# Mechanical spider floor toy

**Who and why**
- For children of three and over, sold as a gift in toy shops and online.
- A battery floor toy: a mechanical spider that scuttles about, turns away from whatever it bumps into, lights up, plays music and blows mist from its mouth.
- The child only switches it on. There is no remote control.

**What it must do**
- Travel at 0.15 m/s or more on wood, tile and laminate.
- Get away from a wall or chair leg by itself within 5 s.
- Move all eight legs visibly while it travels.
- Blow mist from plain water, with at least 4 ml a filling. Spilt water must stay away from the electrics.
- Run for an hour on one set of cells.

**Size and supply**
- At most 250 mm long, 280 mm across the legs and 100 mm high.
- At most 350 g with cells.
- 4.5 V from alkaline AA cells (IEC LR6, up to 14.5 × 50.5 mm).

**Rough play**
- 50 N down on its back, as when a child leans on it.
- A 70 N pull on a leg.
- A moving leg that is held must stop without damage to the drive.

**Rules**
- EN 71, ASTM F963 and IEC 62115. Cells are reached only with a tool, and the fastener stays with its cover.

**Volume and cost**
- 200,000 a year.
- Factory cost below 6 US dollars, for a shelf price of about 25.

**Who makes it**
- A toy maker with its own toolroom, moulding hall, press shop, wire forming, welding, painting, printing and hand assembly lines. Its regular suppliers cover die casting, turned parts, rubber, textiles, sheet metal, vacuum forming, circuit boards, motors and packaging.

The designer's answer:

**What the floor and the child ask**

At the limit of 350 g the toy weighs 3.4 N, so driving it is easy. The heavy cases come from the child: 50 N on the back, 70 N on a leg, and a hand round a moving leg. The cost aim comes next. Below 6 dollars, with sound, mist and lamps to pay for, I allow one motor and no sensor.

**Walk, or seem to walk**

My first thought is to let the legs carry the toy. A leg with its toe 91 mm from its pivot, swinging 12.5 degrees each way, makes a stroke of 40 mm. Two groups taking turns at 1.6 strokes a second give 2 × 40 × 1.6, or 0.13 m/s, which is too slow. Each leg also needs a lifting motion, and the toy still needs a way to steer. So it rolls, and the legs row with their toes 2 to 3 mm above the floor.

For the wall, a bumper switch with a second motor would work but costs too much. Instead two driven wheels sit in a cage that swivels freely about the upright drive shaft at x = 150 mm from the tail. While the wheels roll, the cage keeps its heading. When they are blocked, the pinion walks the cage round until the toy can leave. Two idler wheels at x = 48 carry the abdomen.

**Getting the cage to turn**

The motor is a bought 130 size. At the 3.9 V that loaded cells leave it, I count on 6,800 rpm while the toy rolls and a rated torque of 0.7 mN m. Four stages (10 to 26, 12 to 32, 12 to 30 and 10 to 20 teeth) give 34.7 to 1. The 20 mm wheels then turn at 196 rpm, which is 0.2 m/s. At 70 % efficiency the axle has 0.7 × 34.7 × 0.7 = 17 mN m, or 1.7 N at the tread. Rolling takes perhaps 0.2 N.

The torque that swings the cage is the shaft's, half the axle's: 8.5 mN m. Friction must stay well below that. With half the weight on the cage, 1.7 N, and a friction of 0.3, a cage rubbing at its 15 mm rim would lose 7.7 mN m and hardly turn. So it bears on a pad of 8 mm diameter, which costs about 2 mN m. The tyres stand only 6 mm each side of the middle, because a wider track would resist the swivel on a longer arm. Their treads are crowned.

**Eight legs from one crank**

A 12-tooth pinion on the upright shaft drives a 48-tooth crank gear at 98 rpm. The crank's throw of 2.6 mm moves one nylon slider, and the slider works eight acetal carriers on 12 mm levers. The front pair is driven outboard of its pivots and the other six inboard, so the front legs row against the rest. 

If I assume 3 N on the slider, the crank needs 8 mN m, which is 0.16 mN m at the motor. With rolling, that uses about a third of its rating.

Two springy fingers between crank and gear slip at an estimated 35 mN m. At mid-stroke that is 35 / 2.6 = 13.5 N on the slider, and 13.5 × 12 / 91 = 1.8 N at the toe of a single held rear leg. Near the ends of the stroke the crank pushes harder, so this needs a test.

The carriers turn on 4 mm posts moulded on the chassis. A post held only at its foot would bend under a pulled leg, so the leg cover takes the tips in sockets. A 70 N outward pull at the toe, 14 mm below a hub 11.4 mm long, puts 70 × 14 / 11.4 = 86 N on a socket. Between the chamfers the post bears over about 3.7 × 1 mm, which makes 23 MPa.

**Cells under a back that gets leaned on**

4.5 V means three AA cells in series. Side by side they take 44 × 51 mm and fit the abdomen under a hatch. A second layer on top would add 14.6 mm to a height of 88 and pass the 100 mm limit, and one below would take the room of the wires. The hatch has two hooks and one captive screw, as the rules ask.

A 50 N push on the middle of the hatch puts 50 × 88 / 102 = 43 N on the idler axle. A keeper with four screws holds that axle, and also the speaker and the switch. In ribbed ABS it would reach its long-term limit of 21 MPa at a lean of 18 N, and at 50 N it would see 21 × 50 / 18 = 58 MPa, too much even for a short push. So it is pressed from 1.2 mm steel. Half of the 43 N, 5 mm from a screw, bends a width of at least 5 mm: 21.5 × 5 / (5 × 1.2² / 6) = 90 MPa, and this soft steel bears 140. A push right over the axle puts all 50 N on it and makes 90 × 50 / 43 = 105 MPa. Over one idler wheel, nearly all of it comes on one side of the keeper and makes about 2 × 105 = 210 MPa, too much. The steel must therefore become 1.6 mm thick, which brings this to 210 × (1.2 / 1.6)² = 118 MPa. Its window stays 1.5 mm clear of the switch's pins, and shrink sleeves, not in the model yet, must cover the soldered ones.

Three ribs under the hatch would let the same push make up to 38 MPa. ABS bears about 42 briefly, but only 21 in a lasting lean. Eight ribs, about 5 mm apart, have with the roof over them a section modulus of 8 × 13.4 = 107 mm³ instead of 3 × 15.4 = 46, which brings the stress to 38 × 46 / 107 = 16 MPa.

**Water beside electronics**

A bought 16 mm piezo mesh disc makes the mist, fed by a felt wick from a small tank behind the mouth. The tank is about 30 × 21 × 9 mm inside and holds 5 ml. Its lid is welded on, and the disc sits in a silicone ring that a screwed clamp squeezes by 0.55 mm. Filling through the head would bring water in above the boards. I put the filler neck through the belly instead, with an O-ring round it, so that spills can't run in along it. A drain under the mouth lets drips out.

Steady mist would bring the current to 0.9 A. In puffs, half of the time, the sum is 0.17 motor + 0.23 mist + 0.1 lamps + 0.17 sound = 0.67 A.

**Making 200,000**

At this volume every plastic piece is moulded. Body and trim are ABS, legs and fangs PP, and the clear lenses polystyrene. Meshing gears pair acetal with nylon.

Mass sets the walls at 1 mm. The pieces round the upper shell and the chassis come to about 114 g, and walls half as thick again would add some 50 g and break the limit. Thin walls make the upper shell hard to fill, so it gets a wide fan gate. Sides of openings lean 3 degrees where the mould halves shut on each other.

The cost aim also decides that one leg moulding serves all eight places, cored from below. Shaft and axles are headed or knurled wire, the battery contacts and the keeper are stamped, and the wick is die cut. Motor, speaker, switch, disc, LEDs, O-ring, gear pins and screws are bought.

**Wires and assembly**

Leads run over the leg cover, through two forks, to the eyes and the disc. None enters the cage or a leg. Leads that must not be swapped have different plugs.

The chassis takes the switch, speaker, idlers, keeper, main board and mist unit. The front carriers follow, then the slider, the rear carriers, the leg cover and the finished gearbox. From below come the cage, its pinion, the wheel set and the cage cover. The pinion is pressed on against an anvil on the shaft's top, which stands out of the gearbox lid. Windows and fangs drop into notches, and the upper shell closes with six screws from below. Legs, cells and hatch come last. A leg can be changed with one screw, and the disc, once the upper shell is off, by lifting out the tank and undoing its clamp.

**Check against the brief**

The model that follows still lacks the snap joint I ask for under the 70 N load, and this holds up its release.

- Length 220 mm, height 88 mm, and about 250 mm across the legs at the widest point of their swing: met.
- Mass: not shown yet. I aimed at 275 g with cells; the pieces add up to about 323 g, over my own aim. That leaves 27 g for the leads, the boards' components and 5 g of water, which must still be added up.
- Speed 0.2 m/s: met by calculation at 3.9 V. Cells run down to 1 V each leave about 0.2 × 3 / 3.9 = 0.15, so it must also be measured at the end of the hour.
- Leaving a wall within 5 s: to be tested on several floors. I expect about 2 s.
- All eight legs move: met, about 10 degrees each way after play.
- Water 5 ml: met. Tightness: to be tested, also with water spilt on the upturned belly during filling. If it runs into the cage's well, the wheel openings, the switch's slot or the speaker's grille, these need raised rims.
- One hour of play at 0.67 A: to be tested.
- 4.5 V from AA cells: met.
- 50 N on the back: to be tested, as a short push and as a lasting lean. By calculation the hatch sees 16 MPa of the 21 that ABS bears for long, and the keeper 105 of its 140, but about 210 when the push is over one idler wheel, so it must first be made 1.6 mm thick. A narrow push, on one or two ribs, is shared less, so the test must include it. Two ribs alone would see 16 × 8 / 2 = 64 MPa, over the 42 for a short push: how far the roof spreads it must be worked out first, and the roof thickened if that is too little.
- 70 N on a leg: to be tested for an outward pull, as only about 1 mm of plastic lies beside the leg's screw hole. Missed for a pull straight up or down at the toe, which on a front leg is 105 mm from the pivot: 70 × 105 / 11.4 = 640 N would come on a socket, and the carriers bear only about 20 N at the toe. Missed sideways too, with 70 × 105 / 12 = 610 N on a lever's peg. The hip must become a snap joint that frees the whole leg at about 10 N up, down or sideways, where a socket sees about 10 × 105 / 11.4 = 92 N and a peg 10 × 105 / 12 = 88 N, and takes it back by hand; its release is to be tested each way. An outward pull may then free it too, so the buyer must say whether a leg that comes off unharmed meets the 70 N.
- Held leg: to be tested, above all near the ends of the stroke.
- Tool access: met, by the hatch's screw. Captive screw: not shown, as its 2.2 mm thread taps through a 1.9 mm land and could wind out again; to be tested, and if it does, its neck needs a clip. The rest of the standards: to be tested.
- 200,000 a year: the processes suit it, but cavities, cycle times and assembly hours are still to be planned, for 1.6 million legs among others. The upper shell's filling has little reserve and must be proved on the first shots.
- Cost: not costed, so the 6 dollars is unproven until the parts list is priced. One motor, no sensor and the shared leg mould serve it.

I accept one more weak spot: once the cage pinion is pressed on, the gearbox is not meant to come out. Another stays open. The creases between the body's facets stay sharp for the look, and they raise the stress there. Inside, only the long, steep ones are rounded, but for three at the ends of the hatch's seat; those three must be rounded too, or their stress calculated, before release.

design.py (build123d, millimetres) builds the pieces and their assembly, and ends with product, the parts list, where each made piece names the folder of its shop programs. Its other words: bodies: what moves as one, the first standing still; joins: how the copies of a body hold; joints: a tree, each at 0 in the pose drawn; holds_by: the pair that keeps a setting, or hand, or load; loops: pins that close a linkage; couples: gears, screws, belts and cables; rolls: how it runs on the floor; cables: drawn only; order: each copy with the way it comes from, and how far; show: about six seconds of the product at work; along: threaded on before the wire is fixed; yearly: how many are made in a year; spec: the ratings, loads, sizes and flows of such a product; turn: leaves its place by turning; drives: what moves each axis. Part 1 of 4:

FILE: design.py
"""Mechanical Spider: a bump-and-go floor toy with rowing legs, lights, music and mist."""

import math
from functools import cache

from build123d import *


# ---- Mouldings and screws
WALL = 1
SEAT, LUG = 1.3, 1.8  # under a screw's head: in a well or on a plate, and on a lug that stands free
DRAFT = 1  # degrees
SHUT_OFF = 3  # degrees: the sides of openings, beside which the mould's halves shut on each other
CORNER_R, ROOT_R = WALL / 2, 0.3  # inside corners: between walls, and at the roots of ribs and bosses
GAP = 0.15  # between mouldings that meet
GATE_ROOM = 0.5  # for a gate's vestige where another piece is near
SCREW_D, PILOT_D, CLEAR_D, BOSS_D, HEAD_ROOM_D = 2.2, 1.8, 2.4, 4.4, 4.8
PEG_D, PEG_PLAY = 2.4, 0.15  # the trim's pegs are cemented into their holes

# ---- Body: x runs forward from the tail
BELLY_Z = 6
FLOOR_Z = BELLY_Z + WALL
SEAM_Z, JAW_SEAM_Z, SEAM_STEP_X = 28.5, 25, 141
SPINE_HALF = 29.6
# The chassis's rim has a lip that lies in a rebate of the shell. Its runs: from x, to x, outside y, and the seam's z
LIP_H, LIP_RUNS = 1.2, [(-1, 29.8, 9.6, SEAM_Z), (79.2, 91, 37.6, SEAM_Z), (142, 149.8, 30, JAW_SEAM_Z), (167.2, 186, 23.2, JAW_SEAM_Z)]
# Side lines of the back (x, z): an arc, an arc, the arc under the hatch, then straight to the neck
TROUGH_Y, RIDGE_Y, EAVE_Y = 16, 20, 31
TROUGH = [(3.2, 24), (5.4, 44), (12, 62.5), (18.5, 71.5), (27.5, 79), (55, 82), (83, 78.5), (97, 64.5), (101.5, 57), (114, 56), (124, 55)]
RIDGE = [(-0.1, 24), (1.2, 43), (4.2, 60), (13, 74.5), (27, 84.8), (55, 87.7), (83.8, 84), (96.4, 71.2), (100, 68), (113, 62.5), (124, 51)]
EAVE = [(6.3, 24), (7.5, 42), (10.4, 57.5), (18, 70.5), (29, 80), (55, 82.6), (81.5, 78.6), (95.2, 64.6), (98.5, 60.5),
        (112, 56), (124, 42)]

# Lobes of the abdomen, symmetric about LOBE_X: corners are (distance from it, y, z)
LOBE_X, FLANK_Y = 54.5, 48.8
LOBE_PLAN = [(38, 20), (37.8, 28), (35.5, 40), (26, FLANK_Y)]
LOBE_TOP = [(21, 28, 76.7), (21, 40, 72.6), (0, 28, 76.7)]
LOBE_BEVEL = [(0, 44, 71.3), (15, 48.2, 66), (0, 48.2, 66)]
LOBE_SLOPE = [(21, 28, 76.7), (22.5, 39.6, 72.4), (36.8, 28, 58.5)]
LOBE_CORNER = [(15.5, 48.2, 66), (25.5, 48.3, 55), (22.5, 39.6, 72.4)]
LOBE_PAD = [(17.4, 46.9), (25.2, 47.4), (29.6, 43), (22.6, 41.6)]
TURRET_Z = 83.4
TURRET = [(7.4, 24, TURRET_Z), (5.8, 42, TURRET_Z), (10.2, 24, 80), (8, 43, 80.5), (4, 45.5, 79.5), (7.5, 46, 75),
          (11, 24, 62), (8.8, 46.4, 62)]
TURRET_STEP = [(5, 40, 74), (5, 47, 73.5), (6.5, 48.1, 66), (6.7, 48.1, 62), (6.7, 40, 62)]
BAR_W, BAR_Z = 4.6, 58
BAR = [(41, 73.4), (44.5, 72.4), (49.2, 66.6), (49.7, BAR_Z), (46, BAR_Z), (41, 68)]  # (y, z); its foot leans out with the parting
STRAP = [(1.7, 40, TURRET_Z + 1), (1.8, 42.5, TURRET_Z + 1), (1.9, 46.4, 80), (2.1, 47.9, 73.8), (3.8, 48.9, 67),
         (3.8, 46.6, 67), (2.4, 40, 67)]
STRAP_SLOT_W, STRAP_SLOT_Z = 1.3, 76
CAP_Y, CAP_W, CAP_D = 35.6, 11, 6.4
ROLLER_DX, ROLLER_D, ROLLER_L = 14.9, 7, 9.2
ROLLERS = [(32.8, 74.9), (40, 72.4)]  # (y, z) of their axes
GUSSET_Z, BUMPER_Z = 39.5, 31
GUSSET = [(22, 22), (22, 37), (18, 36), (6, 28.6), (6, 22)]
BUMPER = [(22, 22), (22, 41), (17.6, 39.7), (7, 33.6), (5.6, 28), (5.6, 22)]
LOUVRE_X, LOUVRE = (8.6, 11, 13.4), [(0.6, 0.4, 20), (0.5, 1.7, 15), (0.4, 5.6, 10.5)]  # under the bumper: (half width, set-back, z)

# Head
HEAD_X, HEAD_R = 152, 42
JAW = [(HEAD_R + 0.1, 20), (HEAD_R - 0.1, 27.5), (36.5, 37), (27, 46)]  # (r, z)
CROWN = [(114, 50), (122, 62), (135, 67.6), (148, 67.8), (160, 65.3), (172, 61.4), (183, 56.6)]  # (x, z), three arcs
CHEEK_X = 146
CHEEK_FACE = [(135, 32.2, 56.7), (157, 32.2, 56.7), (146, 40.2, 35)]
TEMPLE = [(135, 31.4, 57), (157, 31.4, 57), (146, 23, 67.4)]
NAPE = [(122.8, 30, 49.5), (121.5, 23, 61), (135, 31.4, 59)]
SKULL_PLAN = [(112, 0), (117, 27.5), (131, 37.4), (143, 40.8), (160, 40.6)]
SKULL_FRONT_X = 179.6
BROW_Z = 54
BROW = [(157, 20, 72), (178.6, 2.4, 61), (182.2, 4.8, BROW_Z), (160, 23.6, BROW_Z), (156, 20.6, BROW_Z)]
CHEEKBONE = [(154, 32.6, 50.5), (171, 28.6, 47), (173.6, 33, 42.6), (160, 36.6, 44), (156, 39.6, 28), (172, 36, 28), (178, 31.9, 34.6),
             (185.4, 24.6, 28), (179.6, 31.2, 28), (165, 19, 47), (150, 19, 50.5),
             (156, 39.7, 20), (172, 36.1, 20), (179.7, 31.3, 20), (185.5, 24.7, 20), (172, 19, 20), (150, 19, 20)]
CHEEK_LAND = [(150, 31.9, 57), (157.3, 31.9, 57), (160.3, 35.8, 46.5), (150, 35.8, 46.5), (160.8, 36.2, 30), (150, 36.2, 30), (158, 24, 30),
              (150, 24, 30), (157, 24, 57), (150, 24, 57)]
JAW_DIAMOND = [(148.5, 41.7, 32.2), (160.3, 40, 35.4), (174, 36.2, 29.8), (159.5, 42, 29)]  # back, top, front and bottom corner
BUTTON = (162, 10.3)
BUTTON_D, BUTTON_H, BUTTON_TILT = 11.6, 2.4, 15
HEAD_RIB_X = (140.4, 147.6)
HEAD_RIB = [(1.9, 7.8, 67), (0.8, 8.2, 70.6), (0.7, 14, 70), (1.7, 17, 67), (0.6, 19.4, 67.2)]  # (half width, y, z)
CHEEK = [(-10.9, 56.2), (10.9, 56.2), (14, 46.5), (0, 35), (-14, 46.5)]  # (distance from CHEEK_X, z)
CHEEK_RISE = 3
CHEEK_TAB = [(5.4, 55), (3.4, 65)]
CHEEK_PEG_DX, CHEEK_PEG_Z = 5.5, 48
CREST_PLAN = [(120.5, 5), (134, 7), (154, 7), (158.5, 3.9), (165.5, 3.9), (170, 6.4), (178.6, 2.6)]  # (x, half width)
CREST_TOP = [(116, 57.2), (124.5, 67.7), (135, 72), (146, 72.2), (157, 69.8), (169, 65.4), (181, 58.8)]
CREST_STEP, CREST_STEP_H = [(110, 9), (157, 9), (150, 2.8)], 0.6  # the crest's back lies lower than its front plate
CREST_PEG_X, CREST_CORE = (138, 151, 171), [(127, 4.2), (134, 5.4), (153.5, 5.4), (158, 2.5), (167.5, 2.5)]

# Face: both eye plates look 42 degrees outward and 19 upward
EYE_YAW, EYE_PITCH = 42, 19
FACE_DEPTH = 6.6  # of the shell's face behind the upper eye plate
UPPER_EYE, LOWER_EYE = (179, 17.6, 52.1), (188.5, 19.6, 37)
UPPER_PLATE = [(-8.6, 5.2), (-5.6, 6.4), (2.6, 5), (7.8, -0.6), (7.8, -5.9), (-5.5, -5.1), (-9.4, 1.4)]
LOWER_PLATE = [(-11.3, 5.4), (-7.7, 7.1), (0.7, 5.6), (7, 2.6), (9.2, -7.2), (0, -7.2), (-11.2, 1.3)]
UPPER_TAIL = [(166, 20.5, 62.3), (166.5, 24.4, 60), (167, 27, 55.5), (168, 26.6, 49.5)]
LOWER_TAIL = [(174, 29.6, 46), (174.8, 31.2, 42.2), (178.8, 30, 35.2)]
LENS_A, LENS_B, LENS_ROLL, LENS_RING_D = 6.8, 3.6, -20, 4.2
NOSE = [(184.5, 3.4, BROW_Z - 0.2), (189.6, 3, 49.5), (194.2, 4.4, 38), (195.6, 5, JAW_SEAM_Z), (183, 7, BROW_Z - 0.2), (193.4, 7, 38),
        (179, 10, BROW_Z - 0.2), (190.5, 10.3, 35), (193, 11, JAW_SEAM_Z)]
VISOR = [(194.4, 13, JAW_SEAM_Z), (191.2, 22.3, JAW_SEAM_Z), (191, 21.5, 29), (194.2, 12, 29), (173, 22, 53), (181, 10, 53)]
LAMP_Z = 33
LAMP_HOOD = [(192.4, 2.2, 41.6), (194.6, 1.6, 40.6), (197.2, 2, LAMP_Z + 2), (197.3, 2.2, LAMP_Z - 3), (194, 3.7, LAMP_Z + 4),
             (194.4, 4.1, LAMP_Z - 4), (191, 4, LAMP_Z + 4), (191, 4.3, LAMP_Z - 4)]
NOSE_SHIELD = [(184.4, 3.4, 53.4), (186.2, 2.8, 53.2), (190, 1.5, 50), (188.6, 2, 49.2), (186, 2.4, 50)]
NOSE_RIDGE = [(188.4, 1.7, 50), (190, 1.1, 50.1), (193.9, 1.3, 40.6), (192.2, 1.9, 40.2)]
NOSE_PANEL = [(185.2, 5.6, 52.6), (182.9, 8, 52.8), (189.5, 5.2, 48.6), (186.7, 8.4, 47.6), (194.7, 5.6, 37.6), (192.6, 9, 36.6)]
NOZZLE_Z, NOZZLE_X, NOZZLE_L, NOZZLE_BORE, NOZZLE_D = 20.3, 199.7, 10.2, 11, 13.8
SNOUT_X, SNOUT_HALF, SNOUT_TOP = 198.4, 10.6, 30
FACE_GAP_HALF = 19.7  # at the foot of the shell's opening behind the mask

# Waist
LEDGE_Y, WAIST_X, BLOCK_FRONT_X, BLOCK_Y, BLOCK_Z = 37.5, 92.5, 119, 33, 41
WAIST_RIB_X, TAIL_RIB_X = (96.5, 102.5), (10.5, 14.8)
SIDE_RIB = [(1.4, 28.7, 0), (0.8, 31.2, 0), (0.6, 30.7, 6), (0.5, 28.7, 11)]  # (half width, y, height)
SILL = [(0, 28.6, SEAM_Z - 1), (0, 32.7, SEAM_Z - 1), (0.3, 32.3, BLOCK_Z + 1), (1, 28.6, BLOCK_Z + 2.4)]  # over the block: (set-back, y, z)
TAIL_BANDS, TAIL_GAP, TAIL_GAP_Z = [(0, 11), (4, 11), (26.6, 15)], [(0, 4), (27.2, 9.1)], 48.5  # two bands, joined below a level step
VENTS = [((106.6, 24.8, 62.2), (0.33, 0.55, 0.77), 12, 7), ((13.1, 24.5, 70.2), (-0.69, 0.51, 0.52), 13, 5.6)]  # middle, normal, length, width

# Hatch and battery bay
HATCH_X0, HATCH_X1, HATCH_HALF = 28, 96, 27.2
HATCH_SCREW_X, TAB_Z, TAB_HALF, TAB_RING_Z = 105.3, 60, 6.5, 64.8
HATCH_SEAT_Z, LAND_D, LAND_T = TAB_Z + 2, 1.9, 0.9  # the hatch screw's neck turns in a land that its thread cannot slip through
CAPTIVE_L, NECK_D, NECK_L = 8, 1.6, 3
TAB_GUSSET = [(96.6, 64.6), (98.6, 64.6), (106.5, 56), (100, 56)]  # (x, z), one on each side of the tab's boss
HATCH_BORDER = [(36.5, 16.4), (40.5, 11), (70.5, 11), (76, 16.4)]
HATCH_CROWN = [(56, 0.6, 81.9), (83, 0.6, 84.6), (89.6, 9, 73.6), (90.6, 9.4, 69), (72, 6.5, 79.6), (56, 0.6, 79)]
LEASH_HOLE = (79.5, 81.6, 2.6)  # x, z, diameter
HATCH_BEAD = [(70, 6), (82, 13), (95, 13), (95, 14.4), (81.4, 14.4), (69, 7)]
CROWN_CORE = [(72, 0.8, 79), (84, 1.4, 79.2), (87.3, 5.4, 74), (87.5, 5.8, 68), (71.6, 2.6, 68)]
ROOT_X, ROOT_HALF, ROOT_T = 87.9, 14, 1.8  # the hatch is thicker round the root of its tab
HOOK_Y, HOOK_W = 10, 6
HOOK_Z = 76.4  # underside of the rim that the hooks catch
HOOK = [(0.1, 78.6), (0.1, HOOK_Z - 0.2), (-1.4, HOOK_Z - 0.2), (-1.4, 75.3), (-0.9, 74.8), (1.5, 74.8), (1.6, 78.9)]  # (distance from HATCH_X0, z)
STRIP_PEG_X, STRIP_PEG_Y = (36, 57, 78), 21.4
CELL_D, CELL_L, CELL_PITCH = 14.3, 50.3, 14.6  # IEC LR6 (AA)
BAY_X, BAY_L, BAY_HALF, BAY_Z = 58, 55.6, 22.3, 57.6
CELL_Z = BAY_Z + 1.2 + CELL_D / 2
RIB_X, RIB_HALF = (39.5, 44.5, 49.5, 54.5, 59.5, 64.5, 69, 73.5), BAY_HALF - 0.6  # ribs that stiffen the hatch and keep the cells down

# Windows: outlines (across, z)
WINDOW = [(19.5, 17.5), (23, 20), (24, SEAM_Z), (23, 36), (20, 38.5)]
WINDOW_RISE, WINDOW_RIB_PITCH = 2.6, 11
TAIL_LENS = [(5.4, 11), (8, SEAM_Z), (6.6, 35.5)]
TAIL_X = 3.4
FLANGE_W, FLANK_FLANGE_Y, TAIL_FLANGE_X = 1.1, FLANK_Y - WALL - 0.35, TAIL_X + WALL + 0.6  # the glasses' flanges and their outer faces
WINDOW_STOP_DX = (-13, 13)  # ribs of both halves back each flank window

# ---- Legs: outlines are (distance from the hip, z)
HIP_Z, HIP_R, HIP_HALF = 21, 7, 5.6
KNEE, KNEE_R, KNEE_HALF = (31.6, 46), 10.1, 4.5
THIGH_RISE = 47  # degrees
THIGH_TUBES = [(-1, 9, 9.4), (8, 14.5, 8.4), (13.5, 24, 6)]  # from, to, diameter
THIGH_FOOT = (1.2, 27.5)
THIGH_WEB = [(-1, 24), (6.4, 20.4), (10.2, 28.4), (14.8, 34.4), (19, 38.4), (19.4, 46), (13, 42)]
CUFF = [(13.6, 48), (20, 52.4), (20.4, 38.2), (14.4, 35.8)]
COLLAR = [(18.2, 53.6), (25.8, 59), (26.8, 37.2), (18.4, 37.2)]
GUARD = [(37.8, 57.2), (44, 54.2), (45.2, 36), (39.2, 36.6)]
TOE_Z = 3  # the legs hang about 1 lower in the play of their carriers
BLADE = [(40, 55), (62.2, 32.6), (75.6, TOE_Z), (71.1, TOE_Z), (58.4, 19.6), (43, 31.2), (40, 38)]
BLADE_PLATE = [(42, 54.6), (60.8, 35.2), (73.3, 11.6), (71, 10.6), (57.8, 25.6), (44.6, 34.8), (42, 38)]
BLADE_GROOVE = [(52.4, 37.6), (64, 26), (53.4, 33.6)]
BLADE_HALF, BLADE_TAPER = 3.6, 0.045
# Pockets under a leg: roof line, half width at z = 40, and how much that narrows a millimetre upward
THIGH_CORE = [(3.6, 34), (7.6, 37.6), (10.2, 37.9), (16, 44.1)], 2.1
CUFF_CORE = [(15.2, 46.6), (20.2, 50.2)], 2.8, 0.11
COLLAR_CORE = [(19.7, 52.2), (24.4, 55.4), (25.3, 51)], 4.2, 0.14
KNEE_CORE = [(24.6, 50.2), (31.6, 54.2), (38.7, 50.2)], 3.5
GUARD_CORE = [(38.6, 50), (39.6, 53.6), (43.2, 52.2)], 3.6, 0.12
BLADE_CORE = [(42, 51.8), (61, 32.8), (71.9, 10)], BLADE_HALF - 0.9
ARM_Z, ARM_TOP, ARM_W, WEB_W = 17, 24.5, 6.4, 4  # the carrier's arm: a flange on a deep web
FOOT_HALF, FOOT_END, LEG_SCREW_U, LEG_SCREW_Z = 4.2, 5.4, 1.2, ARM_TOP - 1.6  # its foot lies in the hip's slot and is screwed from below
# Carriers: x and y of the pivot and the arm's heading (forward is +), the arm's length, and its kink toward the hip
REAR_ROOTS = [(135.5, 32.8, 8), (121.2, 32.8, -1), (106.8, 32.8, -6.5)]
REAR_ARM, REAR_KINK = 8.6, -18
FRONT_ROOT, FRONT_ARM, FRONT_KINK = (158.5, 19, 0), 24.1, 23
WRIST = 8  # from the kink to the hip
LEG_ROOTS = [(FRONT_ROOT, FRONT_ARM, FRONT_KINK), *[(root, REAR_ARM, REAR_KINK) for root in REAR_ROOTS]]
PIVOTS = [(root[0], side * root[1]) for root, arm, kink in LEG_ROOTS for side in (1, -1)]
LEVER, THROW = 12, 2.6  # 12.5 degrees each way, of which the play of the linkage leaves about 10

FANG_ROOT, FANG_YAW, FANG_SEAT_U = (190, 17), 18, 2.6
FANG_NECK = [(2.7, 11), (2.7, 18.6), (17, 20.6), (17.5, 10.4)]
FANG_KNUCKLE = [(7.4, 16), (12.4, 25.2), (17.2, 24), (17.2, 14.6)]
FANG_SHIELD = [(6, 10), (12.4, 19), (17, 14.5), (17.3, 9.6)]
FANG_BLADE = [(16, 27.6), (25.8, 18.4), (31.8, 1.8), (28.4, 1.8), (23, 7), (17.6, 10.4), (14.6, 22)]
FANG_PLATE = [(17.4, 26), (25.6, 18), (30.6, 6), (29.2, 5.4), (24, 13.6), (17.4, 19)]
FANG_CORE = [(5.2, 17), (11, 18.4), (13, 22), (17, 24.4), (23.6, 18.6), (27.6, 9)]

# ---- Inside
PIN_D, BORE_D, PRESS_D = 2, 2.15, 1.92  # steel wire, its running bore and its press fit on a knurl
PLAY = 0.2  # of a moulding that runs in another
LEAD_IN = 0.3  # chamfer of bores, pins and pegs
CAGE_X, CAGE_R, CAGE_Z0, CAGE_Z1, STEM_D, PAD_D = 150, 15, 3.8, 21.6, 5, 8
WELL_R, WELL_Z, WELL_BOSS_D, WELL_BORE = CAGE_R + 1, CAGE_Z1 + 0.9, 9, STEM_D + 0.8  # only the cage's pad touches the well
WHEEL_D, RIM_D, WHEEL_W, WHEEL_Y = 20, 16, 3.8, 6  # the tyres run close together, so that they do not hold the cage against its drive
TYRE_KEY_W, TYRE_KEY_H, WHEEL_HUB_D, WHEEL_HUB_L = 1.2, 0.6, 4.6, WHEEL_Y + WHEEL_W / 2 + PLAY
AXLE_Z = WHEEL_D / 2
CAGE_RIB_Y, CAGE_RIB_T, CAGE_SCREW_X, CAGE_SCREW_Z = WHEEL_HUB_L + PLAY, 1.4, 10.2, 5.2
IDLER_X, IDLER_Y, IDLER_W, SADDLE_Y, IDLER_RIB_DX = 48, 27.2, 5, 25.8, 11.3
BORE_FLOOR = 0.8  # of the blind bores that set how far a wheel is pressed on
DRIVE_AXLE_L, IDLER_AXLE_L = 21, 2 * (IDLER_Y + IDLER_W - BORE_FLOOR)
SHAFT_Z, SHAFT_L, SHAFT_COLLAR_D, SHAFT_COLLAR_H = 13.6, 34, 3.2, 0.8  # its top stands out of the lid, for the anvil
SLIDER_Z, SLIDER_T, SLIDER_POST_X, SLIDER_POST_D, SLIDER_PEG_D, FUNNEL_H = WELL_Z + WALL + 0.05, 1.6, 110, 3, 3.6, 1.4
LEVER_Z, LEVER_TOP, LEVER_W, HUB_D = SLIDER_Z + SLIDER_T + PLAY, SEAM_Z - GAP, 6.2, 6.8
DECK_Z = SEAM_Z + WALL  # top of the leg cover
PIVOT_D, PIVOT_TOP, PIVOT_CAP_D = 4, DECK_Z + 0.6, 6.6  # the legs' posts stand in ribs and end in sockets of the leg cover
COVER_SCREWS = [(x, side * y) for x, y in ((96.5, 23), (146.8, 34)) for side in (1, -1)]
BODY_SCREWS = [(x, side * y, z) for x, y, z in ((30.5, 37, 56), (78.5, 37, 56), (172, 26.6, 30.6)) for side in (1, -1)]
TOWER_D = 6.8

MODULE, CAGE_MODULE, SHIFT, BACKLASH = 0.5, 0.6, 0.3, 0.1
PINION_N, CROWN_N, SMALL_N, SECOND_N, OUTPUT_N, CRANK_N, AXLE_CROWN_N = 10, 26, 12, 32, 30, 48, 20  # teeth
RATIO = CROWN_N / PINION_N * SECOND_N / SMALL_N * OUTPUT_N / SMALL_N * AXLE_CROWN_N / PINION_N  # 35 to 1


def beside(point, teeth, angle):
    """The centre of a gear that meshes with one at point; teeth is their sum."""
    return point[0] + MODULE * teeth / 2 * math.cos(math.radians(angle)), point[1] + MODULE * teeth / 2 * math.sin(math.radians(angle))


CRANK_WAY, SECOND_WAY, CROWN_WAY = 233, 143, 192
OUTPUT_AT = (CAGE_X, 0)
CRANK_AT = beside(OUTPUT_AT, SMALL_N + CRANK_N, CRANK_WAY)
SECOND_AT = beside(OUTPUT_AT, SMALL_N + OUTPUT_N, SECOND_WAY)
CROWN_AT = beside(SECOND_AT, SMALL_N + SECOND_N, CROWN_WAY)
GEARBOX_WALL = 1
GEAR_FLOOR_Z = DECK_Z + GEARBOX_WALL
GEAR_Z = [GEAR_FLOOR_Z + dz for dz in (0.1, 3, 5.3, 7.4)]  # undersides of the four wheels
GEAR_W, CROWN_DISC, CROWN_DISC_D = 1.9, 1, MODULE * CROWN_N + 2.1
PINION_LIFT = PINION_N / 2 + SHIFT + 1.5  # modules from a crown's disc to its pinion's axis
MOTOR_X, MOTOR_Y, MOTOR_Z = CROWN_AT[0] - MODULE * CROWN_N / 2 - 5, CROWN_AT[1], GEAR_Z[3] + CROWN_DISC + MODULE * PINION_LIFT
MOTOR_D, MOTOR_FLATS, MOTOR_L, MOTOR_BOSS_D, MOTOR_SHAFT_L = 20.1, 15.1, 25, 6.1, 9  # 130 can
# On the 3.9 V that the cells leave it: rpm while the toy rolls, and rated and stall torque in N m
MOTOR_RPM, MOTOR_TORQUE, MOTOR_STALL = 6800, 0.0007, 0.0019
EFFICIENCY = 0.7  # of the four gear stages
MOTOR_TABS = (-0.33 * MOTOR_D, 0.33 * MOTOR_D)
PINION_W, MOTOR_PINION_AT, PINION_BORE = 4.8, 2.9, PIN_D - 0.04  # the bore that the motor's maker asks for
GEARBOX_PLAN = [(MOTOR_X + GEARBOX_WALL, -8), (128, -20.5), (135, -25.5), (147, -25.5), (153.8, -18), (159.3, -3), (159.3, 4), (148, 16),
                (MOTOR_X + GEARBOX_WALL, 14.6)]  # inside
LID_Z = MOTOR_Z + 3.7  # the lid's ceiling
LID_SCREWS, GEARBOX_SCREWS = [(156.6, 12.2), (106, -9.6)], [(121, -18), (128, 20.2), (155.4, -25)]
LID_DOWELS, GEARBOX_DOWEL, DOWEL_D = [(131, -26.3), (138, 18.6)], (97.6, MOTOR_Y), 2
JOURNAL_D, CRANK_PIN_D, CLUTCH_R = 9, 3.4, 9.6
CLUTCH_NOTCHES, CLUTCH_H, FINGER_T, BUMP_R, BUMP_AT = 12, 1.7, 1.9, 1.05, CLUTCH_R - 0.5
PIN_Z, PIN_L, PIN_CHAMFER = DECK_Z + 0.9, 14, 0.2  # ISO 2338 pins
AXLE_CROWN_R, AXLE_CROWN_W = CAGE_MODULE * AXLE_CROWN_N / 2, 1.1
CAGE_PINION_Z, CAGE_PINION_W = SHAFT_Z - BORE_FLOOR, 4.8

TANK_X0, TANK_X1, TANK_HALF, TANK_Z0, TANK_Z1, TANK_WALL = 173.2, 183.8, 16.2, 9, 32, 1.2  # holds 5 ml
WELD_RIDGE = 0.35  # the energy director on the tank's lid
TANK_LID_X = TANK_X0 - WELD_RIDGE
TANK_SCREW, TANK_EAR_Z = (179.5, 19.8), 20
CLAMP_SCREW_Y, CLAMP_FACE, CLAMP_WALL, CLAMP_LUG = 13.6, 2, 1.7, 2.4
# The tank's neck stands out of the belly, through an O-ring in a collar of the chassis, so that what is spilt stays outside
FILLER, FILLER_D, FILLER_NECK_D, FILLER_Z = (178.7, 8), 7, 9.2, BELLY_Z - 1.2
O_RING_D, O_RING_T, GLAND_D = 9, 1.5, FILLER_NECK_D + 2.4  # squeezed by a fifth
PLUG_T, PLUG_TAB, PLUG_TAB_WAY, TETHER_L, TETHER_HOLE_D, PLUG_VENT_D = 1.2, (8, 15), 135, 16, 2.6, 0.4
DRAIN, DRAIN_D = (190.5, 0), 2  # for what drips from the disc
DISC_D, DISC_T, RING_D, RING_T, RING_SQUEEZE, RING_BORE = 16, 0.6, 18.6, 3, 0.55, 12
BEAD_R, BEAD_W, BEAD_H = 7, 1.4, 0.3  # only the ring's two beads are squeezed, by about 40 N
WICK_X, WICK_T, SPRING_D, SPRING_WIRE, SPRING_FREE = 177.9, 4, 4, 0.25, 8
DISC_X = TANK_X1 - RING_SQUEEZE / 2 + (RING_T - DISC_T) / 2
WICK = [(0, WICK_T / 2), (0, TANK_Z0 + TANK_WALL + 0.3 - NOZZLE_Z), (WICK_T, TANK_Z0 + TANK_WALL + 0.3 - NOZZLE_Z), (WICK_T, -WICK_T / 2),
        (DISC_X - WICK_X, -WICK_T / 2), (DISC_X - WICK_X, WICK_T / 2)]

SPEAKER_X, SPEAKER_D, SPEAKER_H, SPEAKER_Z = 77, 28, 5, FLOOR_Z + 0.8
SPEAKER_RIM, SPEAKER_RIM_H, SPEAKER_TRAY, SPEAKER_FLOOR, SPEAKER_CUP, SPEAKER_VENT = 2, 0.6, 2.6, 22, 13.5, 2.2
SPEAKER_TAG_R = (SPEAKER_FLOOR + SPEAKER_CUP) / 4
SWITCH_X, SWITCH_L, SWITCH_W, SWITCH_H, SWITCH_TRAVEL, SWITCH_PITCH = 27, 12.7, 6.9, 8, 4, 4.7
KEEPER_Z, KEEPER_T, KEEPER_BEND_R = FLOOR_Z + SWITCH_H, 1.2, 0.6
KEEPER_SCREWS = [(SWITCH_X - 9.2, 0), (IDLER_X + 10, 0), *[(IDLER_X + 4.2, side * (SADDLE_Y - 2)) for side in (1, -1)]]
BOARD_X, BOARD_Z, BOARD_L, BOARD_W, BOARD_T = 42, 22, 44, 40, 0.8
BOARD_HOLES = [(-18.5, 16.5), (18.5, -16.5), (18.5, 16.5), (-18.5, -16.5)]  # two screws, two pins
# JST XH, EH, PH and ZH and Molex PicoBlade plugs, by series and pins, with the span of their outer pins, which take the two wires
PLUG_SPAN = {"XH 2": 2.5, "EH 2": 2.5, "PH 2": 2, "PH 3": 4, "ZH 2": 1.5, "ZH 3": 3, "PicoBlade 2": 1.25}
# Sockets on the main board: plug, x, y, and the way from pin 1 to the last. Only the three lamps, which may be swapped, share a plug
SOCKETS = {"battery": ("XH 2", -17.5, 8, 90), "tail lamp": ("PH 2", -17.5, 0, 90), "switch": ("PH 3", -17.5, -8, 90),
           "motor": ("EH 2", 17.5, -8, 90), "mist": ("PicoBlade 2", 17.5, 0, 90), "eyes": ("ZH 3", 17.5, 8, 90),
           "left lamp": ("PH 2", 9, 16, 0), "right lamp": ("PH 2", 9, -16, 0), "speaker": ("ZH 2", 0, -16, 0)}
WIRE_D, WIRE_PITCH = 0.8, 1
CLIP_X, CLIP_Y, CLIP_GAP = (104, 122), 24.7, 1.9  # forks on the leg cover for the leads to the head
EYE_FEED, NOSE_FEED = [(9.4, -12), (13, -12)], [(-1.8, -12), (1.8, -12)]  # wire holes in the eye board
MASK_SCREWS, TONGUE_Z, TONGUE_HALF = [(172, 6), (172, -6)], BROW_Z - 0.1, 8.4  # driven from below, through a tongue of the mask
TONGUE_PLAN = [(160, 10.3), (175.8, 10.3), (SKULL_FRONT_X + 0.8, 4.7)]  # its top ends under the brow
CHIN_TAB_X, CHIN_TAB_Z = SNOUT_X - 2.2, NOZZLE_Z - NOZZLE_D / 2 - 2  # a tab under the nozzle stands behind the chin's wall
EYE_BOARD_X, EYE_BOARD_W, EYE_BOARD_Z0, EYE_BOARD_Z1, EYE_SCREW_Z = 165.2, 33, 33.5, TONGUE_Z - SEAT - 0.05, 48.5
LAMP_Y, LAMP_X, NOSE_LAMP_X, LED_D = 44.6, 7, 193.7, 3  # where the lamps' flanges seat
CONTACT_T, CONTACT_R, CONTACT_W, CONTACT_FOOT, CONTACT_H = 0.3, 0.3, 7, 8.4, CELL_Z - BAY_Z + 3.8
CONTACT_SCREW_DX = BAY_L / 2 - 6
TAG_W, TAG_L, TAG_HOLE_D, TAG_HOLES = 3.4, 8, 1.2, (4.2, 6.4)  # the lead is threaded through one hole and soldered in the other
RAMP_W, RAMP_H, CONTACT_SHIFT = 3, 3, 0.6  # a ramp leads each plus pip onto its tongue, which is slid in under it
CELL_ROOM = BAY_L - 2 * CONTACT_T
CELL_SPRING_D, CELL_SPRING_WIRE, CELL_SPRING_FREE = 4.8, 0.45, 8  # 2 to 5 N on cells of 49.2 to 50.5
CELLS = [(CELL_PITCH, -1), (0, 1), (-CELL_PITCH, -1)]  # y, and the way along x that plus points
BRIDGE, END = ((-CELL_PITCH, 0), -CELL_PITCH / 2), ((CELL_PITCH,), CELL_PITCH / 2)  # y of the tongues and of the screw
CONTACT_SCREWS = [(BAY_X + a * CONTACT_SCREW_DX, b * CELL_PITCH / 2) for a in (1, -1) for b in (1, -1)]
TAGS = [(BAY_X + way * (BAY_L / 2 - CONTACT_FOOT - CONTACT_R - CONTACT_T / 2), -way * CELL_PITCH) for way in (1, -1)]
TOP_PILOTS = [(HATCH_SCREW_X, 0, TAB_Z, 6.6), *[(x, y, BAY_Z, 4.8) for x, y in CONTACT_SCREWS]]  # x, y, top, depth
TRIM_PEGS = [*[(x, 0) for x in CREST_PEG_X],
             *[(LOBE_X + dx, side * y) for side in (1, -1)
               for dx, y in [(0, CAP_Y), *[(way * ROLLER_DX, y) for way in (1, -1) for y, z in ROLLERS]]]]


# ======== Shapes that several pieces are drawn with
def both(points):
    """The corners and their mirror images on the other side."""
    return [*points, *[(p[0], -p[1], *p[2:]) for p in reversed(points) if p[1]]]


def facet(corners, inside):
    """The plane through three corners, facing away from a point inside."""
    a, b, c = map(Vector, corners)
    normal = (b - a).cross(c - a)
    return Plane(a, z_dir=normal if normal.dot(a - Vector(inside)) > 0 else -normal)


def walls(plan, z, lean=DRAFT, back=0):
    """The planes round a convex plan at height z. They lean inward going up, or going down if lean is negative."""
    middle = Vector(sum(p[0] for p in plan) / len(plan), sum(p[1] for p in plan) / len(plan), z)
    planes = []
    for a, b in zip(plan, plan[1:] + plan[:1]):
        out = facet([(*a, z), (*b, z), (*a, z + 1)], middle).z_dir
        planes.append(Plane(Vector(*a, z) - out * back, z_dir=out + Vector(0, 0, math.tan(math.radians(lean)))))
    return planes


def level(z, way=1):
    return Plane((0, 0, z), z_dir=(0, 0, way))


def chiselled(planes, inset=0, stock=None):
    """What is left of a block, or of the stock, behind all the planes, each moved in by inset."""
    body = stock or Solid.make_box(600, 600, 300, Plane((-200, -300, -100)))
    for plane in planes:
        body = body.split(plane.offset(-inset), Keep.BOTTOM)
    return body


def gem(corners, inset=0):
    """A faceted body through its corners."""
    with BuildPart() as body:
        ConvexPolyhedron(corners)
    return chiselled([Plane(f.center(), z_dir=f.normal_at()) for f in body.faces()], inset) if inset else body.part.solid()


def cone(x, y, z0, z1, d, draft=0.6):
    """A round post or hole of diameter d at z0 that narrows toward z1, or widens if draft is negative."""
    tip = d - 2 * abs(z1 - z0) * math.tan(math.radians(draft))
    plane = Plane((x, y, z0), z_dir=(0, 0, z1 - z0), x_dir=(1, 0, 0))
    return Solid.make_cone(d / 2, tip / 2, abs(z1 - z0), plane) if draft else Solid.make_cylinder(d / 2, abs(z1 - z0), plane)


def pilot(x, y, z0, z1):
    """The cored hole for a tapping screw that enters at z0."""
    return cone(x, y, z0, z1, PILOT_D)


def bore(x, y, z0, z1, d, draft=0.0, lead=LEAD_IN):
    """A hole that is entered at z0, through a chamfer."""
    return cone(x, y, z0, z1, d, draft).fuse(rod((x, y, z0), (0, 0, z1 - z0), lead + 0.1, d + 2 * lead, d - 0.2))


def spigot(x, y, z0, z1, d, draft=0.6, lead=LEAD_IN):
    """A post that ends at z1 in a chamfer."""
    post = cone(x, y, z0, z1, d, draft)
    return post.chamfer(lead, None, [post.edges().filter_by(GeomType.CIRCLE).sort_by(Axis.Z)[-1 if z1 > z0 else 0]])


def rod(start, way, length, d, tip=None):
    plane = Plane(start, z_dir=way)
    return Solid.make_cone(d / 2, tip / 2, length, plane) if tip else Solid.make_cylinder(d / 2, length, plane)


def brick(x0, x1, y0, y1, z0, z1, draft=0.0):
    """A block of these sizes at z0 that narrows toward z1 by its draft."""
    (x0, x1), (y0, y1), e = sorted((x0, x1)), sorted((y0, y1)), abs(z1 - z0) * math.tan(math.radians(draft))
    return gem([(x, y, z) for z, k in ((z0, 0), (z1, e)) for x in (x0 + k, x1 - k) for y in (y0 + k, y1 - k)])


def outline(points, arcs=()):
    """A flat face through the points; those whose numbers are in arcs lie in the middle of an arc."""
    if sum(p[0] * q[1] - q[0] * p[1] for p, q in zip(points, [*points[1:], points[0]])) < 0:
        points, arcs = [points[0], *points[:0:-1]], [len(points) - k for k in arcs]
    ring, edges = [*points, points[0]], []
    for k in range(len(points)):
        if k in arcs:
            edges.append(Edge.make_three_point_arc(*ring[k - 1:k + 2]))
        elif k + 1 not in arcs:
            edges.append(Edge.make_line(ring[k], ring[k + 1]))
    return Face(Wire(edges))


def across(face, y0, y1):
    """A side outline (x, z) drawn out from y0 to y1."""
    return Solid.extrude(Plane.XZ.offset(-y0) * face, (0, y1 - y0, 0))


def upright(face, z0, z1):
    return Solid.extrude(Plane.XY.offset(z0) * face, (0, 0, z1 - z0))


def shrunk(face, by):
    return Face(face.outer_wire().offset_2d(-by, Kind.INTERSECTION)) if by else face


def corners_of(body, way=1, least=45):
    """The edges at which a body's faces turn by more than least degrees: its inside corners, or with way -1 its outside ones."""
    normals, found = {}, ShapeList()
    for side in body.faces():
        for edge in side.edges():
            normal = side.normal_at(edge @ 0.5)
            if edge in normals and way * normals[edge].cross(normal).dot(edge % 0.5) > 0 and normals[edge].get_angle(normal) > least:
                found.append(edge)
            normals[edge] = normal
    return found


def rounded(room, r=CORNER_R):
    """A room with all its edges rounded, so that it leaves no sharp corner in a piece."""
    return room.fillet(r, corners_of(room, -1, 5))


def scaled(points, f):
    middle = sum(map(Vector, points), Vector()) / len(points)
    return [middle + (Vector(p) - middle) * f for p in points]


def pair(shape):
    return [shape, shape.mirror(Plane.XZ)]


def on_lobe(corners):
    return [(LOBE_X + way * p[0], *p[1:]) for way in (1, -1) for p in corners[::way]]


# ======== The skin. With inset, each gives the room inside a wall of that thickness.
def back_line(points, inset=0):
    return shrunk(outline([*points, (points[-1][0], 10), (points[0][0], 10)], (1, 3, 5)), inset)


@cache
def trough(inset=0):
    return across(back_line(TROUGH, inset), -40, 40)


@cache
def spine(inset=0):
    """The middle of the abdomen and the waist: a trough between two ridges."""
    rows = [(TROUGH_Y + 0.6 * inset, TROUGH, inset), (RIDGE_Y + 0.4 * inset, RIDGE, 1.25 * inset), (EAVE_Y, EAVE, 1.1 * inset)]
    rows = [(-y, line, e) for y, line, e in rows[::-1]] + rows
    body = Solid.make_loft([Plane.XZ.offset(-y) * back_line(line, e).outer_wire() for y, line, e in rows], ruled=True)
    body = chiselled(walls(both([(-20, SPINE_HALF), (150, SPINE_HALF)]), SEAM_Z, 0.8), inset, body)
    ridges = corners_of(body, -1).filter_by(Plane.XZ).filter_by(lambda e: TROUGH_Y + WALL < abs(e.center().Y) < RIDGE_Y + WALL)
    return body.fillet(CORNER_R, ridges) if inset == WALL else body


@cache
def lobe(inset=0):
    inside = (LOBE_X, 30, 40)
    slopes = [facet([(LOBE_X + way * dx, y, z) for dx, y, z in f], inside) for f in (LOBE_SLOPE, LOBE_CORNER) for way in (1, -1)]
    tops = [facet(f, (0, 30, 40)) for f in (LOBE_TOP, LOBE_BEVEL)]
    with BuildPart() as body:
        add(chiselled([*walls(on_lobe(LOBE_PLAN), SEAM_Z), *slopes, *tops, level(10, -1)], inset))
        add(gem(on_lobe(TURRET), inset))
        for plan, top in ((GUSSET, GUSSET_Z), (BUMPER, BUMPER_Z)):
            add(chiselled([*walls(plan, SEAM_Z), level(top), level(10, -1)], inset))
    return body.part


def eye_plane(at, side=1):
    yaw, pitch = math.radians(EYE_YAW), math.radians(EYE_PITCH)
    normal = (math.cos(yaw) * math.cos(pitch), side * math.sin(yaw) * math.cos(pitch), math.sin(pitch))
    return Plane((at[0], side * at[1], at[2]), x_dir=(-side * math.sin(yaw), math.cos(yaw), 0), z_dir=normal)


def crown(lift=0, line=CROWN):
    return across(shrunk(outline([*line, (line[-1][0], 10), (line[0][0], 10)], (1, 3, 5)), -lift), -45, 45)


@cache
def head(inset=0):
    sides = [facet([(x, side * y, z) for x, y, z in f], (HEAD_X, 0, 40)) for f in (CHEEK_FACE, TEMPLE, NAPE) for side in (1, -1)]
    face = [eye_plane(UPPER_EYE, side).offset(-FACE_DEPTH) for side in (1, -1)]
    skull_walls = [p for p in walls(both(SKULL_PLAN), JAW_SEAM_Z) if p.z_dir.X < 0.9]
    with BuildPart() as body:
        with BuildSketch(Plane.XZ.shift_origin((HEAD_X, 0, 0))):
            add(shrunk(outline([(-5, 10), (JAW[0][0], 10), *JAW, (-5, JAW[-1][1])]), inset))
            split(bisect_by=Plane.YZ)
        revolve(axis=Axis((HEAD_X, 0, 0), (0, 0, 1)))
        add(chiselled([*sides, *face, *skull_walls, Plane((SKULL_FRONT_X, 0, BROW_Z), z_dir=(1, 0, 0.2))], inset, crown(-inset)))
        add(pair(gem(CHEEKBONE, inset)))
        if not inset:
            add(gem(both(BROW)) & crown())
            add(pair(gem(CHEEK_LAND)))
    return body.part


def tray(plan, knee_z, chamfer_in, inset):
    """A part of the chassis: leaning walls down to knee_z, then a chamfer to the belly. Its sharp corners are round inside."""
    foot = (SEAM_Z - knee_z) * math.tan(math.radians(DRAFT))
    slope = -math.degrees(math.atan2(chamfer_in, knee_z - BELLY_Z))
    body = chiselled([*walls(plan, SEAM_Z, -DRAFT), *walls(plan, knee_z, slope, foot), level(BELLY_Z, -1), level(40)], inset)
    return body.fillet(CORNER_R, corners_of(body, -1, 55)) if inset == WALL else body


def fang_place(side):
    return Location((FANG_ROOT[0], side * FANG_ROOT[1], 0), (0, 0, side * FANG_YAW))


@cache
def hull(inset=0):
    """The chassis."""
    socket = [tuple((fang_place(1) * Pos(FANG_SEAT_U, w)).position)[:2] for w in (4.8, -6)]
    with BuildPart() as body:
        add(tray(both([(TAIL_X, 24), (HEAD_X, 24)]), 9, 2, inset))
        add(pair(tray([(TAIL_X + 1.5, 14), (0.1, RIDGE_Y), (5.4, SPINE_HALF), (40, SPINE_HALF), (40, 14)], 9, 1.5, inset)))
        add(pair(tray(BUMPER, 20, 7, inset)))
        add(tray(both(on_lobe(LOBE_PLAN[1:])), 15, 7, inset))
        add(tray(both([(80, LEDGE_Y), (HEAD_X - 5, LEDGE_Y)]), 11, 4, inset))
        add(tray(both([(170, 25), *socket]), 9.6, 3.4, inset))
        add(tray(both([(180, SNOUT_HALF + 0.4), (SNOUT_X - 2, SNOUT_HALF), (SNOUT_X, SNOUT_HALF - 2)]), 10, 3, inset))
        with BuildSketch(Plane.XZ.shift_origin((HEAD_X, 0, 0))):
            add(shrunk(outline([(-5, BELLY_Z), (HEAD_R - 3.4, BELLY_Z), (HEAD_R - 0.3, 9.4), (HEAD_R + 0.3, 40), (-5, 40)]), inset))
            split(bisect_by=Plane.YZ)
        revolve(axis=Axis((HEAD_X, 0, 0), (0, 0, 1)))
    return body.part


def swept_back(corners, length=22):
    """The corners and a second, slightly larger ring behind them, so that the body draws forward."""
    return [*corners, *[(p.X - length, p.Y, p.Z) for p in scaled(corners, 1.055)]]


@cache
def face(inset=0):
    """The mask: four eye sockets and the nose."""
    with BuildPart() as body:
        for at, plate, tail in ((UPPER_EYE, UPPER_PLATE, UPPER_TAIL), (LOWER_EYE, LOWER_PLATE, LOWER_TAIL)):
            rings = [eye_plane(at).from_local_coords((-u * f, v * (2 * f - 1), -depth))
                     for f, depth in ((1, 0), (1.16, 2.4)) for u, v in plate]
            add(pair(gem(swept_back([*map(tuple, rings), *tail]), inset)))
        add(gem(swept_back(both(NOSE)), inset))
        add(gem(swept_back(both(VISOR)), inset))
    return body.part


def snout():
    with BuildPart() as body:
        for back, less in ((0, 1.6), (2, 0), (8, -0.15)):
            with BuildSketch(Plane.YZ.offset(SNOUT_X - back)):
                with Locations((0, NOZZLE_Z - 2)):
                    RectangleRounded(2 * (SNOUT_HALF - less), 2 * (SNOUT_TOP - NOZZLE_Z + 2 - less), 6.6 - less)
        loft(ruled=True)
    return body.part

def layer(points, half, round_r, arcs=(), taper=0.0, from_u=0.0, slim=0.0):
    """One side of a plate of a leg or fang: its outline drawn out to half, with a rounded edge.

    It thins by taper a millimetre beyond from_u, and by slim a millimetre upward.
    """
    side = Plane((from_u, min(z for u, z in points), half), z_dir=(taper, slim, 1))
    with BuildPart() as plate:
        with BuildSketch() as flat:
            add(outline(points, arcs))
            if tip := [v for v in flat.vertices() if v.Y < TOE_Z + 0.5]:
                fillet(tip, 1.4)
        extrude(amount=half + 1, taper=2)
        split(bisect_by=side, keep=Keep.BOTTOM)
        fillet(plate.faces().filter_by(lambda f: f.normal_at().Z > 0.9).edges(), round_r)
    return plate.part


def leg_skin():
    """One side of the leg, lying flat."""
    rise = Vector(math.cos(math.radians(THIGH_RISE)), math.sin(math.radians(THIGH_RISE)))
    with BuildPart() as side:
        add(cone(0, HIP_Z, 0, HIP_HALF, 2 * HIP_R, 2))
        chamfer(side.edges().group_by(Axis.Z)[-1], 0.8)
        add(layer(THIGH_WEB, 3.2, 0.6, (2,)))
        for start, end, d in THIGH_TUBES:
            with BuildSketch(Plane(Vector(THIGH_FOOT), x_dir=rise, z_dir=(0, 0, 1))):
                Polygon((start, 0), (end, 0), (end - 0.3, d / 2), (start + 0.3, d / 2 + 0.1), align=None)
            revolve(axis=Axis(Vector(THIGH_FOOT), rise))
        add(layer(CUFF, 4.4, 2, slim=0.11))
        add(layer(COLLAR, 5.8, 2.2, slim=0.14))
        with BuildSketch(Plane.XZ.offset(-KNEE[1])):
            add(outline([(KNEE[0] + r, z) for r, z in ((0, 0), (KNEE_R, 0), (KNEE_R - 0.7, 2.6), (KNEE_R - 2, KNEE_HALF),
                (0, KNEE_HALF))], (2,)))
        revolve(axis=Axis((*KNEE, 0), (0, 0, 1)))
        add(layer(GUARD, 5.2, 2, slim=0.12))
        add(layer(BLADE, BLADE_HALF, 1.1, (1, 4), BLADE_TAPER, 44))
        add(layer(BLADE_PLATE, BLADE_HALF + 0.6, 0.9, (1, 4), BLADE_TAPER, 44))
        with BuildSketch(Plane((44, 0, BLADE_HALF + 0.15), x_dir=(1, 0, -BLADE_TAPER), z_dir=(BLADE_TAPER, 0, 1))):
            Polygon(*[(u - 44, z) for u, z in BLADE_GROOVE[::-1]], align=None)
        extrude(amount=2, mode=Mode.SUBTRACT)
        for z, a, b in ((KNEE_HALF - 0.3, 6.4, 7.4), (KNEE_HALF + 1.4, 5.6, 6.6), (KNEE_HALF + 2.4, 4.1, 5.1)):  # knee boss
            with BuildSketch(Plane.XY.offset(z)):
                with Locations(KNEE):
                    Ellipse(a, b)
        loft()
        with BuildSketch(Plane.XY.offset(KNEE_HALF + 1.5)):
            with Locations((KNEE[0] - 2.2, KNEE[1]), (KNEE[0] + 2.2, KNEE[1])):
                SlotOverall(15, 1.5, rotation=90)
        extrude(amount=2, mode=Mode.SUBTRACT)
        split(bisect_by=Plane.XY)
    return side.part


def stood_up(side):
    """Both sides of a leg or fang, standing in the XZ plane."""
    return side.fuse(side.mirror(Plane.XY)).clean().transform_shape(Plane.XZ.reverse_transform)


def fang_skin():
    with BuildPart() as side:
        add(layer(FANG_NECK, 2.9, 1.2))
        add(layer(FANG_KNUCKLE, 3.3, 1.2))
        add(layer(FANG_SHIELD, 3.6, 0.5))
        add(layer(FANG_BLADE, 2.8, 0.8, (1, 4), 0.07, 16))
        add(layer(FANG_PLATE, 3.3, 0.5, (1, 4), 0.07, 16))
    return side.part


def root_place(root, side):
    """A carrier's frame: its origin on the pivot, its arm along +x."""
    return Location((root[0], side * root[1], 0), (0, 0, side * (90 - root[2])))


def hip_place(arm, kink):
    return Location((arm, 0, 0), (0, 0, kink)) * Pos(WRIST, 0)


def leg_place(root, arm, kink, side):
    return root_place(root, side) * hip_place(arm, -side * kink)


def relief(plane, points, high, shrink=0.85, deep=0.6):
    """A pad on a sloping face of the shell, drawn straight up so that it leaves the mould."""
    ring, up = [plane.from_local_coords(p) for p in points], Vector(0, 0, 1 / plane.z_dir.Z)
    return gem([*[p - up * deep for p in ring], *[p + up * high for p in scaled(ring, shrink)]])


def oblong(length, width, at=0.0):
    return [(a * length / 2, at + b * width / 2) for a, b in ((-1, -1), (1, -1), (1, 1), (-1, 1))]


def hatch_pocket(inset=0):
    plan = both([(HATCH_X0 - GAP, HATCH_HALF + GAP), (HATCH_X1 + GAP, HATCH_HALF + GAP)])
    front = Plane((HATCH_X1 + GAP, 0, 67), z_dir=(1, 0, -0.32))  # leans, so that the hatch can swing up about its hooks
    return chiselled([*[wall for wall in walls(plan, 78, -DRAFT) if wall.z_dir.X < 0.9], front, level(50, -1), level(100)], inset)


def tab_shape(half, x0, z0, z1, draft=2):
    """The hatch's tab, and the boss and pocket that take it."""
    plan = outline([(x0, -half), (HATCH_SCREW_X, -half), (HATCH_SCREW_X + half, 0), (HATCH_SCREW_X, half), (x0, half)], (2,))
    return Solid.extrude_taper(Plane.XY.offset(z0) * plan, (0, 0, z1 - z0), draft)


def tab_root(grow=0):
    return brick(ROOT_X - grow, 100, -ROOT_HALF - grow, ROOT_HALF + grow, 55, 80, -0.6)


def hatch_room(grow=0):
    """What is sunk into the shell's back: the hatch's seat, the pocket of its tab and the tub for three AA cells."""
    tub = brick(BAY_X - BAY_L / 2 - grow, BAY_X + BAY_L / 2 + grow, -BAY_HALF - grow, BAY_HALF + grow, BAY_Z - grow, 90, -0.6)
    seat = hatch_pocket(-1.3 * grow)
    return [seat - trough(WALL + grow), (seat & tab_root(GAP + grow)) - trough(ROOT_T + grow), rounded(tub, CORNER_R + grow),
            tab_shape(TAB_HALF + GAP + grow, 91 - grow, TAB_Z - grow, 72, -0.8)]


def button(inset=0):
    at = Plane((*BUTTON, 64.2), z_dir=(math.sin(math.radians(BUTTON_TILT)), 0.1, 1))
    return Solid.make_cone(BUTTON_D / 2 + 0.6 - 1.2 * inset, BUTTON_D / 2 - 1.2 - 0.7 * inset, BUTTON_H + 1.2,
                           at.offset(-0.6 - inset)), at.offset(BUTTON_H + 0.6)


@cache
def shell_room(inset):
    """The hollow of the upper shell inside a wall of that thickness."""
    with BuildPart() as room:
        add([spine(inset), *pair(lobe(inset)), head(inset)])
        add(tab_shape(TAB_HALF + 1.9 - inset, 94, 50, TAB_Z + 1 - inset))
        add(pair(rounded(button(inset)[0])))
        add(hatch_room(inset), mode=Mode.SUBTRACT)
        if inset == WALL:  # its long corners are round, but for three at the ends of the hatch's seat
            corners = corners_of(room.part, -1, 55).filter_by(lambda e: e.length > 10 and e.center().Z > SEAM_Z)
            ends = [corners.sort_by_distance(at)[0] for at in [(HATCH_X0 - 2, 0, HOOK_Z), *both([(ROOT_X, HATCH_HALF, 70)])]]
            fillet([edge for edge in corners if edge not in ends], CORNER_R)
    return room.part


def window_shape(points, grow=0):
    return shrunk(outline(both([(z, w) for w, z in points])), -grow).rotate(Axis((0, 0, 0), (1, 1, 0)), 180)


def window_notches():
    flank = Pos(LOBE_X, 0) * across(window_shape(WINDOW, GAP), FLANK_Y - 3, 70)
    return [*pair(flank), Rot(0, 0, 90) * across(window_shape(TAIL_LENS, GAP), -TAIL_X - 3, 30)]


def seam_step(inset, high):
    """Along the runs of the lip: what lies over the seam and more than inset inside the chassis's rim."""
    rims = {z: shrunk(Pos(0, 0, -z) * (hull(WALL / 2) & Face.make_rect(900, 900, Plane.XY.offset(z))).face(), inset - WALL / 2)
            for z in (SEAM_Z, JAW_SEAM_Z)}
    return [run for x0, x1, y, z in LIP_RUNS for run in pair(upright(rims[z], z - 0.1, z + high) & brick(x0, x1, y, 60, 0, 60))]


def shell_notches():
    """All that is cut out of the shell from below: the stepped seam and its rebate, the waist blocks, the windows and the face."""
    return [*seam_step(WALL / 2, LIP_H + GAP), brick(-30, 240, -70, 70, -20, JAW_SEAM_Z), brick(-30, SEAM_STEP_X + 2.4, -70, 70, -19, SEAM_Z, SHUT_OFF),
            brick(WAIST_X - 0.1, SEAM_STEP_X + 0.2, -44, 44, SEAM_Z - 1, DECK_Z, SHUT_OFF),
            brick(WAIST_X - 0.1, BLOCK_FRONT_X + 0.8, -BLOCK_Y - 2, BLOCK_Y + 2, SEAM_Z - 1, BLOCK_Z, SHUT_OFF),
            brick(164.8, 204, -FACE_GAP_HALF, FACE_GAP_HALF, 20, BROW_Z + 0.01, SHUT_OFF), *window_notches(),
            *[notch for cap in pivot_cap(*REAR_ROOTS[1][:2], GAP) for notch in pair(cap)]]


def cheek_pegs(d):
    return [rod((CHEEK_X + way * CHEEK_PEG_DX, 31.6, CHEEK_PEG_Z), (0, 1, 0), 5.2, d) for way in (1, -1)]


def contact_places():
    """Both ends of the bay: each has one bridge contact and one end contact."""
    return [Location((BAY_X, 0, BAY_Z), (0, 0, turn)) * Pos(-BAY_L / 2, 0) for turn in (0, 180)]


def plus_places():
    """The foot of the end wall at the plus end of each cell, with x into the bay."""
    return [Location((BAY_X + way * BAY_L / 2, y, BAY_Z), (0, 0, 90 + way * 90)) for y, way in CELLS]


def ramp_windows():
    """The mould's core forms the ramps' undersides through these; the tongues cover them."""
    return [brick(-2.6, 1.2, -RAMP_W / 2 - 0.9, RAMP_W / 2 + 0.9, -2, CONTACT_H + 0.2, SHUT_OFF).moved(place) for place in plus_places()]


def u_slot(width, reach):
    """A slot with a round end about the origin that opens upward, or downward if reach is negative."""
    way, mouth = math.copysign(1, reach), width / 2 + 0.015 * abs(reach)
    return outline([(-mouth, reach), (mouth, reach), (width / 2, 0), (0, -way * width / 2), (-width / 2, 0)], (3,))


def jaw_diamond():
    """A raised diamond on the jaw, with a smaller one on it."""
    inner = [p + Vector(0, 1, 0) for p in scaled(JAW_DIAMOND, 0.5)]
    return [gem([*ring, *[p - Vector(0, 3.2, -0.4) for p in scaled(ring, 1.16)]]) for ring in (JAW_DIAMOND, inner)]


def shell_bosses():
    # Screw bosses, and the cradles and ramps for the cells
    bosses = [boss for x, y, z in BODY_SCREWS if y > 0
              for boss in pair(cone(x, y, z, z + 18, BOSS_D - 0.1, -0.6) & (head if x > HEAD_X else lobe)(WALL / 2))]
    bosses += [cone(x, y, top - 0.5, top - deep - 0.9, BOSS_D + 0.1) for x, y, top, deep in TOP_PILOTS]
    for way in (1, -1):  # sockets for the pegs of the rollers and cheek plates
        bosses += [boss for y, z in ROLLERS for boss in pair(cone(LOBE_X + way * ROLLER_DX, y, z - 3.4, z + 1, BOSS_D - 0.2,
            -0.6) & lobe(WALL / 2))]
        bosses += pair(brick(CHEEK_X + way * CHEEK_PEG_DX - 2.1, CHEEK_X + way * CHEEK_PEG_DX + 2.1, 32.2, 40, CHEEK_PEG_Z - 2.2, 60,
                             -0.6) & head(WALL / 2))
    bosses += pair(brick(HATCH_X0 - 1.8, HATCH_X0, HOOK_Y - HOOK_W / 2 - 0.1, HOOK_Y + HOOK_W / 2 + 0.1, HOOK_Z - 0.5, HOOK_Z + 1.2))  # catches
    for x in (BAY_X - 13, BAY_X + 13):
        cradle = brick(x - 0.6, x + 0.6, -BAY_HALF - 0.5, BAY_HALF + 0.5, BAY_Z - 0.5, BAY_Z + 4.4, 1)
        bosses.append(cradle.cut(*[rod((x - 2, k * CELL_PITCH, CELL_Z + 0.1), (1, 0, 0), 4, CELL_D + 0.2) for k in (-1, 0, 1)]))
    ramp = outline([(-0.5, CONTACT_H + 0.2), (CONTACT_T + 0.05, CONTACT_H + 0.2), (CONTACT_T + 0.05, CONTACT_H + 0.6),
                    (-0.2, CONTACT_H + RAMP_H), (-0.5, CONTACT_H + RAMP_H)])
    return bosses + [across(ramp, -RAMP_W / 2, RAMP_W / 2).moved(place) for place in plus_places()]


def glass_stop(back, top):
    """A rib down to top, with a tooth behind the flange that ends there; the flange's back looks toward -y."""
    tooth = [(back - 2.2, top + 0.3), (back - 0.1, top + 0.3), (back - 0.1, top - 1.3), (back - 0.8, top - 2.4), (back - 2.2, top - 2.4)]
    return brick(-0.5, 0.5, back - 2.2, back + 6, top + GAP, 75, -0.55).fuse(gem([(x, y, z) for x in (-0.5, 0.5) for y, z in tooth]))
